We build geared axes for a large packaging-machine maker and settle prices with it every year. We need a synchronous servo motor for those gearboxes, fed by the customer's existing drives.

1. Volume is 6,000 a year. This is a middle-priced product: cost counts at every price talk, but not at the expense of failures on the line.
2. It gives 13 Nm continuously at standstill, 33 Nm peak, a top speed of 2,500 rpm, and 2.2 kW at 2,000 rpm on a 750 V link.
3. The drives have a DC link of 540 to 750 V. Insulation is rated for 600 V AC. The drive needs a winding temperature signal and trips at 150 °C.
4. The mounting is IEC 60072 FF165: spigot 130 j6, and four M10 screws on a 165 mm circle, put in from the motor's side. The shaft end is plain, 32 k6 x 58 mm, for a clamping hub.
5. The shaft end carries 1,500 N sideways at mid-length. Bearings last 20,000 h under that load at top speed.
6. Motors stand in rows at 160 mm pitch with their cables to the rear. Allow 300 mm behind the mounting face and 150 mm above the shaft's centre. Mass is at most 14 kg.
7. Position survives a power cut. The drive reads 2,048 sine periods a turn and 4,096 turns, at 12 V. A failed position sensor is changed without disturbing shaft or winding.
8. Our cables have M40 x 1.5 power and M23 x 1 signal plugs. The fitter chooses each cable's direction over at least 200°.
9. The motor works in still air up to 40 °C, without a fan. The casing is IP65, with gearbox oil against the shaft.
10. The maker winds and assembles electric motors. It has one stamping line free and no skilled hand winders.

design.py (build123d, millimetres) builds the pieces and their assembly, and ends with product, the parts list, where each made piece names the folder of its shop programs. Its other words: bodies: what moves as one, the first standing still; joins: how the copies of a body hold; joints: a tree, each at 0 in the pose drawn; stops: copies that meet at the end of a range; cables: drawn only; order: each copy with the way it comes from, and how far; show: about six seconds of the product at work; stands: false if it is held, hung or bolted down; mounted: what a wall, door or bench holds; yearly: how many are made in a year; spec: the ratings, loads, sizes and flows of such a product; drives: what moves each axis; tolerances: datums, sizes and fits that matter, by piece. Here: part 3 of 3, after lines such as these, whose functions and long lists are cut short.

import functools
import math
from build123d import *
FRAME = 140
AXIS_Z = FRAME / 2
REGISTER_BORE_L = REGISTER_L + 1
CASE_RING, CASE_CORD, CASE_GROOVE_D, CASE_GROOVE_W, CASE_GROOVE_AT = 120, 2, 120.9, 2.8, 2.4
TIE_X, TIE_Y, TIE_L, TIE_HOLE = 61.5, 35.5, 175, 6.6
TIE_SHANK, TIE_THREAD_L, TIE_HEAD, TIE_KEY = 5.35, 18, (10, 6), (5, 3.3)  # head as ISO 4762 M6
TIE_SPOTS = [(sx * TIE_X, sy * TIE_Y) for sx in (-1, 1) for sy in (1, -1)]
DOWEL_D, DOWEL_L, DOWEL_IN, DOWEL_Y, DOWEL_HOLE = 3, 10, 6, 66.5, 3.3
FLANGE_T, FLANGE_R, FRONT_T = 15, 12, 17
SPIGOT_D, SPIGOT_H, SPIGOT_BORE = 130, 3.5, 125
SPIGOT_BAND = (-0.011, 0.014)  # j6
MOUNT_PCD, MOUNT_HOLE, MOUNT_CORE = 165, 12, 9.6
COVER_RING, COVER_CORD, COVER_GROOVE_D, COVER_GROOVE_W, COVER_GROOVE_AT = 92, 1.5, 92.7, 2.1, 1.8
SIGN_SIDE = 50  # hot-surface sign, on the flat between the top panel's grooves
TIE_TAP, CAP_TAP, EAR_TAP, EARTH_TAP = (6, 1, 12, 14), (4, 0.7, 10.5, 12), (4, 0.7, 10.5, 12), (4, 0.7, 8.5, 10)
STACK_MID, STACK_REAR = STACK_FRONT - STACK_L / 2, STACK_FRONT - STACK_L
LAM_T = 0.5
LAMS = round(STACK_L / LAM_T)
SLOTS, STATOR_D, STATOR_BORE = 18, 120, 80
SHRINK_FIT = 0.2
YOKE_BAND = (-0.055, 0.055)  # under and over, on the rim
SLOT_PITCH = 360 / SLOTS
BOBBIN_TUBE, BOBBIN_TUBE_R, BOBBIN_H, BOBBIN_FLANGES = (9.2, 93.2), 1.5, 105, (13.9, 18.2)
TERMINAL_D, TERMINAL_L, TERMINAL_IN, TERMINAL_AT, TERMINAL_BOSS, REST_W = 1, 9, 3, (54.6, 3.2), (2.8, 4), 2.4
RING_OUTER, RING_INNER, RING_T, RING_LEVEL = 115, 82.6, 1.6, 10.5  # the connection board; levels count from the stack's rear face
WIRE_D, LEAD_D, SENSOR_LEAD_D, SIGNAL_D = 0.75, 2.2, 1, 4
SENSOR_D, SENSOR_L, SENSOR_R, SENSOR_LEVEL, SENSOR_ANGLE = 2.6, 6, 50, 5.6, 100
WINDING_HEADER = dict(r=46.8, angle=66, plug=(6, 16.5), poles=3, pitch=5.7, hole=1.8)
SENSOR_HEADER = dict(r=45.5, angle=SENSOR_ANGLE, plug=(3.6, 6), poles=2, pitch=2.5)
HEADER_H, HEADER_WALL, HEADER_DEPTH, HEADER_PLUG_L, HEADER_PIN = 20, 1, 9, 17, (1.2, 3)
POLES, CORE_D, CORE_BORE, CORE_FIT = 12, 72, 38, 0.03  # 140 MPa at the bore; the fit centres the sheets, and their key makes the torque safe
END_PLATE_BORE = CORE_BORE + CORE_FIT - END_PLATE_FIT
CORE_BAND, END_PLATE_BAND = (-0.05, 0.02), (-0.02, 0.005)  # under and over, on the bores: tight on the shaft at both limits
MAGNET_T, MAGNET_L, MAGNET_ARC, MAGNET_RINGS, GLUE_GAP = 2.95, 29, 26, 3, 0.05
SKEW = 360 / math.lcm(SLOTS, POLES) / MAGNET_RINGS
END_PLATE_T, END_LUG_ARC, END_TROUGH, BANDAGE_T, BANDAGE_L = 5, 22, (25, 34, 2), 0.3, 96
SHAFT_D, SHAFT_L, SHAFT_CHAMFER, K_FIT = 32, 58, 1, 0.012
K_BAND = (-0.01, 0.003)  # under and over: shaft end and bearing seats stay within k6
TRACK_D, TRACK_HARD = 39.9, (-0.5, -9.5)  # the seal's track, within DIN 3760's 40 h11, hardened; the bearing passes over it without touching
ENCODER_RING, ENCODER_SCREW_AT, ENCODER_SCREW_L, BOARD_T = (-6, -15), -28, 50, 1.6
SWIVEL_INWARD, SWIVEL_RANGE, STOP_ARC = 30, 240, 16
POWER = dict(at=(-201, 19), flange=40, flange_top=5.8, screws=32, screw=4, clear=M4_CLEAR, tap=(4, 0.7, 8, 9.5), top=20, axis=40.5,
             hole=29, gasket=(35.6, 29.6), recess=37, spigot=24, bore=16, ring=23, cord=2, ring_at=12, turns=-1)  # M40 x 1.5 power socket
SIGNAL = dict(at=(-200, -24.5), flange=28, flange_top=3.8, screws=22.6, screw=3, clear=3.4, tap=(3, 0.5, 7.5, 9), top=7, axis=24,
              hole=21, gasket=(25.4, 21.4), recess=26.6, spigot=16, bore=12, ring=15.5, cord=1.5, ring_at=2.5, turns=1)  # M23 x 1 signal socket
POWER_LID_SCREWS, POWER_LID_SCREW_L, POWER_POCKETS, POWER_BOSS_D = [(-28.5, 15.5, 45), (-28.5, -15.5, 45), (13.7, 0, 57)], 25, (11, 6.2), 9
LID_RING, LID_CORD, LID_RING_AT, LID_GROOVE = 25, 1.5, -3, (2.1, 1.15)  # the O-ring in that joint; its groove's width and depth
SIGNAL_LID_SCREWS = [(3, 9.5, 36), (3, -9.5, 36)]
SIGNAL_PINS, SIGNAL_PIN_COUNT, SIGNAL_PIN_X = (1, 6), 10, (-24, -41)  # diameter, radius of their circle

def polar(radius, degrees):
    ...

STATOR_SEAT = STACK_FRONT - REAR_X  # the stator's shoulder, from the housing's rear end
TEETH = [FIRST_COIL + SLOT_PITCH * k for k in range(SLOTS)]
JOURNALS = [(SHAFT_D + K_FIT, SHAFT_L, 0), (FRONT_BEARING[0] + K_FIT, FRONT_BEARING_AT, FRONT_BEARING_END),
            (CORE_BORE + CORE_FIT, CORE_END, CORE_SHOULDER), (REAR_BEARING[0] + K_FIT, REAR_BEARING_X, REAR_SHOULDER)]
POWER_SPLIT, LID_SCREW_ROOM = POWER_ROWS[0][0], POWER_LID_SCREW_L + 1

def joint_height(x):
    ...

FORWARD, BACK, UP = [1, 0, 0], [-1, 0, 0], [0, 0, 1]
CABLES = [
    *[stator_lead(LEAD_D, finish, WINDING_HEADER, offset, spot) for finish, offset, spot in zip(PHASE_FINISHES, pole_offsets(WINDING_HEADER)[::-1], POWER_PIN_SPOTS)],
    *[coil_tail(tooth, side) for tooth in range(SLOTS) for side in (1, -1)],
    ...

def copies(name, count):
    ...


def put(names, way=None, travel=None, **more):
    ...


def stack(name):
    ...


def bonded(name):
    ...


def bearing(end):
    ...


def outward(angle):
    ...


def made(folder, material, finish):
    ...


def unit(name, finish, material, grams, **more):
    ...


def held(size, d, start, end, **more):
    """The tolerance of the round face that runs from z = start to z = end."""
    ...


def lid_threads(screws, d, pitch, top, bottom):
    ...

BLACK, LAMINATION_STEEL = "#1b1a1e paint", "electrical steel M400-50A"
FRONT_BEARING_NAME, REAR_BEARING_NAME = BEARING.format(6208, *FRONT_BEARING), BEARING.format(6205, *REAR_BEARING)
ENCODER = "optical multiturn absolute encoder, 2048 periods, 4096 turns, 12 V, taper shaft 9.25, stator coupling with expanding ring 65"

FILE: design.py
POWER_SOCKET = "keyed swivelling angled power socket M40 x 1.5, 3 + leading PE + 4 pins, 630 V 70 A, IP67"
SIGNAL_SOCKET = "keyed swivelling angled signal socket M23 x 1, 10 pins, 160 V 7 A, IP67"
RESIN = "heat-conducting epoxy potting resin, class F, cast under vacuum"
MAGNET = "NdFeB N38SH arc magnet R39 x R36.05 x 26 deg x 29, nickel plated, {} pole outward"
MAGNETS = copies("North magnet", POLES // 2 * MAGNET_RINGS) + copies("South magnet", POLES // 2 * MAGNET_RINGS)
MAGNET_ANGLES = [360 / POLES * row + SKEW * (ring - 1) for parity in (0, 1) for row in range(parity, POLES, 2) for ring in range(MAGNET_RINGS)]
POWER_PINS, SIGNAL_CONTACTS = [*copies("Power pin", 3), "Earth pin-1", *copies("Control pin", 4)], copies("Signal pin", SIGNAL_PIN_COUNT)
POWER_HEAD, SIGNAL_HEAD = ["Power lid-1", "Power mouth-1", "Power insert-1", *POWER_PINS], ["Signal lid-1", "Signal mouth-1", "Signal insert-1", *SIGNAL_CONTACTS]
TERMINALS, SEPARATORS = copies("Terminal", 2 * SLOTS), copies("Phase separator", SLOTS)
SENSOR_STRIP = SEPARATORS[TEETH.index(SENSOR_ANGLE - SLOT_PITCH / 2)]


def wound_bobbin(k):
    return {"group": f"wound bobbin {k + 1}", "steps": [put(f"Bobbin-{k + 1}"), put(TERMINALS[2 * k:2 * k + 2], BACK, 10), put(f"Coil-{k + 1}", in_place="wound")]}


def through_pad(header):
    """A plug's way out: back from its header, across to the power socket's hole, and up."""
    y, _ = polar(header["r"], header["angle"])
    x = STACK_REAR - RING_LEVEL - RING_T - HEADER_H + HEADER_DEPTH - HEADER_PLUG_L / 2
    return [[POWER["at"][0] - x, 0, 0], [0, POWER["at"][1] - y, 2], [0, 0, 45]]


def swivel_group(name):
    """The lower half of a socket, as it is sold."""
    return {"group": f"{name.lower()} swivel",
            "steps": [put(f"{name} base-1"), put(f"{name} snap ring-1", UP, 30), put(f"{name} swivel O-ring-1", UP, 15), put(f"{name} elbow-1", UP, 30)]}


def swivel(name, socket, body, other):
    return {"name": f"{name} swivel", "type": "hinge", "on": "frame", "moves": body, "at": [*socket["at"], FRAME + socket["top"]], "axis": [0, 0, socket["turns"]],
            "range": [-SWIVEL_INWARD, SWIVEL_RANGE - SWIVEL_INWARD], "after": {f"{other} swivel": 90},
            "holds_by": [f"{name.title()} swivel O-ring-1", f"{name.title()} elbow-1"]}


product = {
    "name": "Synchronous servo motor, 140 mm flange, 13 Nm",
    "yearly": 6000,
    "pieces": {
        "Housing": made("housing", "aluminium 6063-T6", BLACK),
        "Front shield": {**made("front_shield", "aluminium A380", BLACK),
                         "threads": [{"male": False, "d": TIE_TAP[0], "pitch": TIE_TAP[1], "from": [x, y, -FRONT_T], "to": [x, y, TIE_TAP[2] - FRONT_T]} for x, y in TIE_SPOTS]},
        "Rear shield": made("rear_shield", "aluminium A380", BLACK),
        "Rear cover": made("rear_cover", "aluminium A380", BLACK),
        "Tie bolt": {**made("tie_bolt", "bolt steel 23MnB4", "blackened steel"),  # the coat is black zinc flake
                     "threads": [{"male": True, "d": TIE_TAP[0], "pitch": TIE_TAP[1], "from": [0, 0, -TIE_L], "to": [0, 0, TIE_THREAD_L - TIE_L]}]},
        "Rating plate": made("rating_plate", "PET", "light grey plastic"),
        "Warning sign": unit(f"hot-surface warning label ISO 7010 W017, {SIGN_SIDE} a side, polyester, for 150 C", "#f2c200 plastic", "PET", 0.4),
        "Star lamination": made("star_lamination", LAMINATION_STEEL, "steel"),
        "Yoke lamination": made("yoke_lamination", LAMINATION_STEEL, "steel"),
        "Bobbin": made("bobbin", "PPS-GF40", "#8a6f4a plastic"),
        "Phase separator": made("phase_separator", "PET", "white plastic"),  # class F laminate, PET between two aramid papers
        "Connection board": made("connection_board", "FR4", "#1d7a3c plastic"),
        "Shaft": made("shaft", "steel C45", "steel"),
        "Rotor lamination": made("rotor_lamination", LAMINATION_STEEL, "steel"),
        "End plate": made("end_plate", "aluminium A380", "aluminium"),
        "Bearing cap": made("bearing_cap", "structural steel S355", "zinc steel"),
        "Power gasket": made("power_gasket", "rubber FKM", "black rubber"),
        "Signal gasket": made("signal_gasket", "rubber FKM", "black rubber"),
        "Coil": unit(f"enamelled copper wire {WIRE_D}, grade 2, class 200, wound to 48 turns", "copper", "copper", 41),
        "Terminal": unit(f"knurled tinned bronze terminal pin {TERMINAL_D} x {TERMINAL_L}", "tin", "phosphor bronze", 0.06),
        "Temperature sensor": unit("silicon temperature sensor KTY84-130 in a double polyimide sleeve, reinforced insulation 4 kV", "#b5732a plastic", "polyimide", 0.05),
        "Winding header": unit("keyed 3-pole board header, 5.7 pitch, 630 V 23 A, 150 C", "black plastic", "PPS-GF40", 4),
        "Winding plug": unit("keyed 3-pole latching plug, 5.7 pitch, 630 V 23 A, 150 C", "black plastic", "PPS-GF40", 3),
        "Sensor header": unit("keyed 2-pole crimp receptacle, 2.5 pitch, 150 C", "white plastic", "PPS-GF40", 1.2),
        "Sensor plug": unit("keyed 2-pole latching plug, 2.5 pitch, 150 C", "white plastic", "PPS-GF40", 0.6),
        "Front potting": unit(RESIN, "#d9d5c9 plastic", "epoxy resin", 64),
        "Rear potting": unit(RESIN, "#d9d5c9 plastic", "epoxy resin", 95),
        "North magnet": unit(MAGNET.format("north"), "nickel", "NdFeB", 10.9),
        "South magnet": unit(MAGNET.format("south"), "nickel", "NdFeB", 10.9),
        "Bandage": unit("glass banding tape 0.3, epoxy impregnated", "#c9b88a plastic", "glass tape", 13),
        "Front bearing inner ring": unit(FRONT_BEARING_NAME, "steel", "bearing steel 100Cr6", 115),
        "Front bearing outer ring": unit(FRONT_BEARING_NAME, "steel", "bearing steel 100Cr6", 182),
        "Front bearing balls": unit(FRONT_BEARING_NAME, "chrome", "bearing steel 100Cr6", 73),
        "Rear bearing inner ring": unit(REAR_BEARING_NAME, "steel", "bearing steel 100Cr6", 40),
        "Rear bearing outer ring": unit(REAR_BEARING_NAME, "steel", "bearing steel 100Cr6", 66),
        "Rear bearing balls": unit(REAR_BEARING_NAME, "chrome", "bearing steel 100Cr6", 22),
        "Circlip": unit("circlip DIN 471 40 x 1.75", "blackened steel", "spring steel", 6, flexible=True),
        "Wave spring": unit("wave spring for a 52 bearing, 51.6 x 44 x 0.6, 4 waves, 3.6 free, 135 N at 2.4", "blackened steel", "spring steel", 2.7, flexible=True),
        "Shaft seal": unit("radial shaft seal DIN 3760 AS 40 x 52 x 7 FKM, stainless spring, greased between its lips", "#4a2f26 rubber", "rubber FKM", 10),
        # All O-rings go in with silicone grease; the cover then comes off with 75 N
        "Shield O-ring": {"bought": f"ORING {CASE_RING}x{CASE_CORD}", "material": "rubber FKM"},
        "Cover O-ring": {"bought": f"ORING {COVER_RING}x{COVER_CORD}", "material": "rubber FKM"},
        "Cover screw": {"bought": "ISO7380 M4x12", "finish": "blackened steel"},
        "Cap screw": {"bought": "ISO4762 M4x12"},
        "Dowel": {"bought": f"ISO2338 {DOWEL_D}x{DOWEL_L}"},
        "Encoder body": unit(ENCODER, "aluminium", "aluminium", 145),
        "Encoder coupling": unit(ENCODER, "steel", "stainless spring steel 301", 4, flexible=True),
        "Encoder expanding ring": unit(ENCODER, "steel", "stainless spring steel 301", 10, flexible=True),
        "Encoder shaft": unit(ENCODER, "steel", "stainless steel", 55),
        "Encoder board": unit(ENCODER, "#1d7a3c plastic", "FR4", 15),
        "Encoder lid": unit(ENCODER, "aluminium", "aluminium", 15),
        "Encoder plug": unit("keyed 12-pin board plug", "black plastic", "PBT-GF30 V0", 2),
        "Encoder screw": {"bought": f"ISO4762 M5x{ENCODER_SCREW_L}"},
        "Earth lug": unit("ring terminal DIN 46234 4-2.5", "tin", "copper", 1),
        "Earth washer": unit("toothed lock washer DIN 6798 A 4.3", "zinc steel", "spring steel", 0.15),
        "Earth screw": {"bought": "ISO4762 M4x8"},
        "Power base": unit(POWER_SOCKET, BLACK, "zinc", 55),
        "Power base screw": {"bought": "ISO4762 M4x12", "finish": "blackened steel"},
        "Power swivel O-ring": {"bought": f"ORING {POWER['ring']}x{POWER['cord']}", "material": "rubber FKM"},
        "Power snap ring": unit("round wire circlip 24 x 1", "steel", "spring steel", 0.5, flexible=True),
        "Power elbow": unit(POWER_SOCKET, BLACK, "zinc", 40, threads=lid_threads(POWER_LID_SCREWS, 3, 0.5, [z - joint_height(x) for x, _, z in POWER_LID_SCREWS], LID_SCREW_ROOM)),
        "Power lid O-ring": {"bought": f"ORING {LID_RING}x{LID_CORD}", "material": "rubber FKM"},
        "Power lid": unit(POWER_SOCKET, BLACK, "zinc", 100),
        "Power lid screw": {"bought": f"ISO4762 M3x{POWER_LID_SCREW_L}", "finish": "blackened steel"},
        "Power mouth": unit(POWER_SOCKET, "nickel", "brass", 38),  # its M40 x 1.5 thread takes the nut of the machine's cable and is not listed
        "Power insert": unit(POWER_SOCKET, "#d8742a plastic", "PBT-GF30 V0", 12),
        "Power pin": unit(POWER_SOCKET, "gold", "brass", 2),
        "Earth pin": unit(POWER_SOCKET, "gold", "brass", 2.2),
        "Control pin": unit(POWER_SOCKET, "gold", "brass", 0.6),
        "Signal base": unit(SIGNAL_SOCKET, BLACK, "zinc", 18),
        "Signal base screw": {"bought": "ISO4762 M3x10", "finish": "blackened steel"},
        "Signal swivel O-ring": {"bought": f"ORING {SIGNAL['ring']}x{SIGNAL['cord']}", "material": "rubber FKM"},
        "Signal snap ring": unit("round wire circlip 16 x 1", "steel", "spring steel", 0.3, flexible=True),
        "Signal elbow": unit(SIGNAL_SOCKET, BLACK, "zinc", 30, threads=lid_threads(SIGNAL_LID_SCREWS, 2.5, 0.45, (3, 3), 9)),
        "Signal lid gasket": unit(SIGNAL_SOCKET, "black rubber", "rubber FKM", 0.2),
        "Signal lid": unit(SIGNAL_SOCKET, BLACK, "zinc", 32),
        "Signal lid screw": {"bought": "ISO4762 M2.5x8", "finish": "blackened steel"},
        "Signal mouth": unit(SIGNAL_SOCKET, "nickel", "brass", 20),  # its M23 x 1 thread likewise
        "Signal insert": unit(SIGNAL_SOCKET, "grey plastic", "PBT-GF30 V0", 3),
        "Signal pin": unit(SIGNAL_SOCKET, "gold", "brass", 0.1),
        "Dust cap": unit("push-on dust cap for M23", "#1b1a1e plastic", "LDPE", 3),
    },

    "tolerances": {
        "Shaft": {"features": [*[held(size, *journal) for size, journal in zip((K_BAND, K_BAND, "js5", K_BAND), JOURNALS)], held("h8", TRACK_D, *TRACK_HARD, ra=0.4)]},
        "Rotor lamination": {"features": [held(CORE_BAND, CORE_BORE, 0, LAM_T)]},
        "End plate": {"features": [held(END_PLATE_BAND, END_PLATE_BORE, 0, END_PLATE_T)]},
        "Yoke lamination": {"features": [held(YOKE_BAND, STATOR_D + SHRINK_FIT, 0, LAM_T)]},
        "Housing": {"features": [held("H7", STATOR_D, REGISTER_BORE_L, STATOR_SEAT)]},
        "Front shield": {"features": [held(SPIGOT_BAND, SPIGOT_D, 0, SPIGOT_H)]},
    },
    "bodies": {
        "frame": ["Housing-1"],
        "rotor": ["Shaft-1", *copies("Rotor lamination", LAMS), *MAGNETS, *copies("End plate", 2), "Bandage-1", "Front bearing inner ring-1", "Rear bearing inner ring-1",
                  "Front bearing balls-1", "Rear bearing balls-1", "Circlip-1", "Encoder shaft-1", "Encoder screw-1"],
        "power elbow": ["Power elbow-1", "Power snap ring-1", "Power lid O-ring-1", *POWER_HEAD, *copies("Power lid screw", 3)],
        "signal elbow": ["Signal elbow-1", "Signal snap ring-1", "Signal lid gasket-1", *SIGNAL_HEAD, *copies("Signal lid screw", 2), "Dust cap-1"],
    },
    # The tie bolts are tightened to 6 Nm. They and the screws of bearing cap, encoder, sockets and cover carry threadlocker, which is not listed as a join
    "joins": [
        *bonded("Star lamination"), *bonded("Yoke lamination"), *bonded("Rotor lamination"),
        *[[lamination, "Housing-1", "press"] for lamination in copies("Yoke lamination", LAMS)],
        *[[lamination, "Shaft-1", "press"] for lamination in copies("Rotor lamination", LAMS)],
        *[[a, b, "press"] for a, b in zip(copies("Star lamination", LAMS), copies("Yoke lamination", LAMS))],
        *[[a, b, "tie"] for a, b in zip(copies("Coil", SLOTS), copies("Bobbin", SLOTS))],
        *[[name, resin, "glue"] for resin in ("Front potting-1", "Rear potting-1") for name in copies("Coil", SLOTS) + SEPARATORS],
        *[[name, f"Bobbin-{k // 2 + 1}", "press"] for k, name in enumerate(TERMINALS)],
        *[[name, "Connection board-1", "solder"] for name in (*TERMINALS, "Winding header-1")],
        ["Sensor header-1", "Connection board-1", "glue"], ["Rear potting-1", "Connection board-1", "glue"],
        ["Front potting-1", "Housing-1", "glue"], ["Rear potting-1", "Housing-1", "glue"],
        ["Front potting-1", f"Yoke lamination-{LAMS}", "glue"], ["Rear potting-1", "Yoke lamination-1", "glue"], ["Temperature sensor-1", SENSOR_STRIP, "glue"],
        *[[name, f"Rotor lamination-{math.ceil(LAMS * (k % MAGNET_RINGS + 0.5) / MAGNET_RINGS)}", "glue"] for k, name in enumerate(MAGNETS)],
        *[["Bandage-1", name, "glue"] for name in (*MAGNETS, *copies("End plate", 2))],
        ["End plate-1", "Shaft-1", "press"], ["End plate-2", "Shaft-1", "press"],
        ["Front bearing inner ring-1", "Shaft-1", "press"], ["Rear bearing inner ring-1", "Shaft-1", "press"], ["Shaft seal-1", "Front shield-1", "press"],
        ["Dowel-1", "Front shield-1", "press"], ["Dowel-2", "Rear shield-1", "press"],  # m6 in H7 is only a light drive fit; each is captive between two blind holes
        ["Encoder expanding ring-1", "Rear shield-1", "clamp"],  # spread by the encoder's own screw, which is not drawn
        # As sold, the plugs, the crimped pins and the inserts latch in place, and each mouth is fast in its barrel; the latches are not drawn
        ["Encoder plug-1", "Encoder board-1", "press"], ["Winding plug-1", "Winding header-1", "press"], ["Sensor plug-1", "Sensor header-1", "press"],
        *[[pin, "Power insert-1", "press"] for pin in POWER_PINS], *[[pin, "Signal insert-1", "press"] for pin in SIGNAL_CONTACTS],
        ["Power snap ring-1", "Power elbow-1", "clamp"], ["Signal snap ring-1", "Signal elbow-1", "clamp"],  # each springs shut on its spigot's groove
        ["Power insert-1", "Power mouth-1", "press"], ["Signal insert-1", "Signal mouth-1", "press"],
        ["Power mouth-1", "Power lid-1", "press"], ["Signal mouth-1", "Signal lid-1", "press"],
        ["Rating plate-1", "Housing-1", "glue"], ["Warning sign-1", "Housing-1", "glue"], ["Dust cap-1", "Signal mouth-1", "press"],  # the cap's ribs catch in the thread; both are drawn plain
    ],
    "joints": [
        {"name": "shaft", "type": "hinge", "on": "frame", "moves": "rotor", "at": [0, 0, AXIS_Z], "axis": FORWARD},
        swivel("power", POWER, "power elbow", "signal"),
        swivel("signal", SIGNAL, "signal elbow", "power"),
    ],
    "stops": [{"joint": f"{name} swivel", "at": at, "between": [f"{name.title()} elbow-1", f"{name.title()} base-1"]}
              for name in ("power", "signal") for at in (-SWIVEL_INWARD, SWIVEL_RANGE - SWIVEL_INWARD)],
    "drives": [{"joint": "shaft", "by": ["Coil-1", "North magnet-1"], "rated": 13, "peak": 33, "speed": 15000, "brake": False}],
    "cables": CABLES,
    "order": [
        {"group": "core", "steps": stack("Rotor lamination")},
        {"group": "front shield", "steps": [put("Front shield-1"), put("Dowel-1", BACK, 20), put("Shield O-ring-1", BACK, 20)]},
        # A jig sets each ring of magnets at its angle while the glue cures
        {"group": "rotor", "steps": [
            put("Shaft-1"), put("End plate-1", BACK, 150), put("@core", BACK, 145),
            *[put(name, outward(angle), 10) for name, angle in zip(MAGNETS, MAGNET_ANGLES)],
            put("End plate-2", BACK, 60), put("Bandage-1", in_place="wound"), put("Bearing cap-1", FORWARD, 100), put(bearing("Front"), FORWARD, 95), put("Circlip-1", FORWARD, 80),
            put(bearing("Rear"), BACK, 40), put("@front shield", FORWARD, 95), put(copies("Cap screw", 4), BACK, 20)]},
        {"group": "rear shield", "steps": [put("Rear shield-1"), put("Dowel-2", FORWARD, 20), put("Shield O-ring-2", FORWARD, 25), put("Wave spring-1", FORWARD, 25)]},
        {"group": "cover", "steps": [put("Rear cover-1"), put("Cover O-ring-1", FORWARD, 15)]},
        swivel_group("Power"), swivel_group("Signal"),
        # Each socket is wired at the bench with its lid off: the leads pass up through the open elbow, and their crimped pins latch in the insert
        {"group": "power head", "steps": [put(POWER_HEAD)]}, {"group": "signal head", "steps": [put(SIGNAL_HEAD)]},
        {"group": "yoke", "steps": stack("Yoke lamination")},
        *[wound_bobbin(k) for k in range(SLOTS)],
        # The yoke is warmed to 160 C, which opens it 0.07 a side over the teeth; the bobbins' flanges lead it on, and a plate stops it flush
        {"group": "stator", "steps": [
            *stack("Star lamination"),
            *[put(f"@wound bobbin {k + 1}", outward(angle), 20) for k, angle in enumerate(TEETH)],
            put("@yoke", FORWARD, BOBBIN_H), put(SEPARATORS, BACK, BOBBIN_H + 10), put("Temperature sensor-1", BACK, 10),
            put("Connection board-1", BACK, 10), put(["Winding header-1", "Sensor header-1"], BACK, 10)]},
        put("Housing-1"), put("@stator", BACK, 140), put("Front potting-1", in_place="poured"), put("Rear potting-1", in_place="poured"),
        put("@rotor", FORWARD, 180), put("@rear shield", BACK, 40), put(copies("Tie bolt", 4), BACK, TIE_L + 5),
        put("Shaft seal-1", FORWARD, 70),
        put(["Encoder body-1", "Encoder coupling-1", "Encoder expanding ring-1", "Encoder shaft-1", "Encoder board-1", "Encoder lid-1"], BACK, 60), put("Encoder screw-1", BACK, 70),
        put("Earth lug-1", BACK, 40), put("Earth washer-1", BACK, 40), put("Earth screw-1", BACK, 45),
        put("Power gasket-1", UP, 10), put("Winding plug-1", path=through_pad(WINDING_HEADER)), put("Sensor plug-1", path=through_pad(SENSOR_HEADER)),
        put("@power swivel", UP, 25), put(copies("Power base screw", 2), UP, 70),
        *[put(f"Power base screw-{k}", path=[[0, 0, 12.5], [0, side * 15, 0], [0, 0, 30]]) for k, side in ((3, 1), (4, -1))],
        put("Signal gasket-1", UP, 10), put("@signal swivel", UP, 25), put(copies("Signal base screw", 4), UP, 45),
        put("Signal lid gasket-1", [-1, 0, 1], 10), put("@signal head", UP, 45), put(copies("Signal lid screw", 2), UP, 15),
        put("Power lid O-ring-1", UP, 15), put("@power head", UP, 45), put(copies("Power lid screw", 3), UP, 45),
        put("Encoder plug-1", BACK, 20), put("@cover", BACK, 25), put(copies("Cover screw", 4), BACK, 30),
        put("Rating plate-1", [0, 1, 0], 10), put("Warning sign-1", UP, 10), put("Dust cap-1", BACK, 25),
    ],
    "stands": False, "mounted": ["Front shield-1"],  # in use it is bolted to a machine by its flange
    "show": [
        {"move": {"power swivel": 90, "signal swivel": 90}, "seconds": 1},
        {"move": {"power swivel": 180, "signal swivel": 180, "shaft": 360}, "seconds": 1},
        {"move": {"power swivel": 0, "signal swivel": 0}, "seconds": 1.2},
        {"move": {"shaft": 1440}, "seconds": 2, "steady": True},
        {"move": {"shaft": 720}, "seconds": 1},
    ],
    "spec": {
        "grams": 11700, "volts": 600, "watts": 2200, "ip": 65,  # 600 V is the insulation's rating; the power is an estimate: 10.5 Nm at 2,000 rpm on a 750 V link
        "mates": [["Front shield-1", f"PCD {MOUNT_PCD}"]],
        # Peak torque, and a belt's or pinion's side load, which is an estimate.
        "loads": [{"joint": "shaft", "newton_metres": 33}, {"on": "Shaft-1", "newtons": 1500, "way": [0, 0, -1], "at": [SHAFT_L / 2, 0, AXIS_Z]}],
    },
}
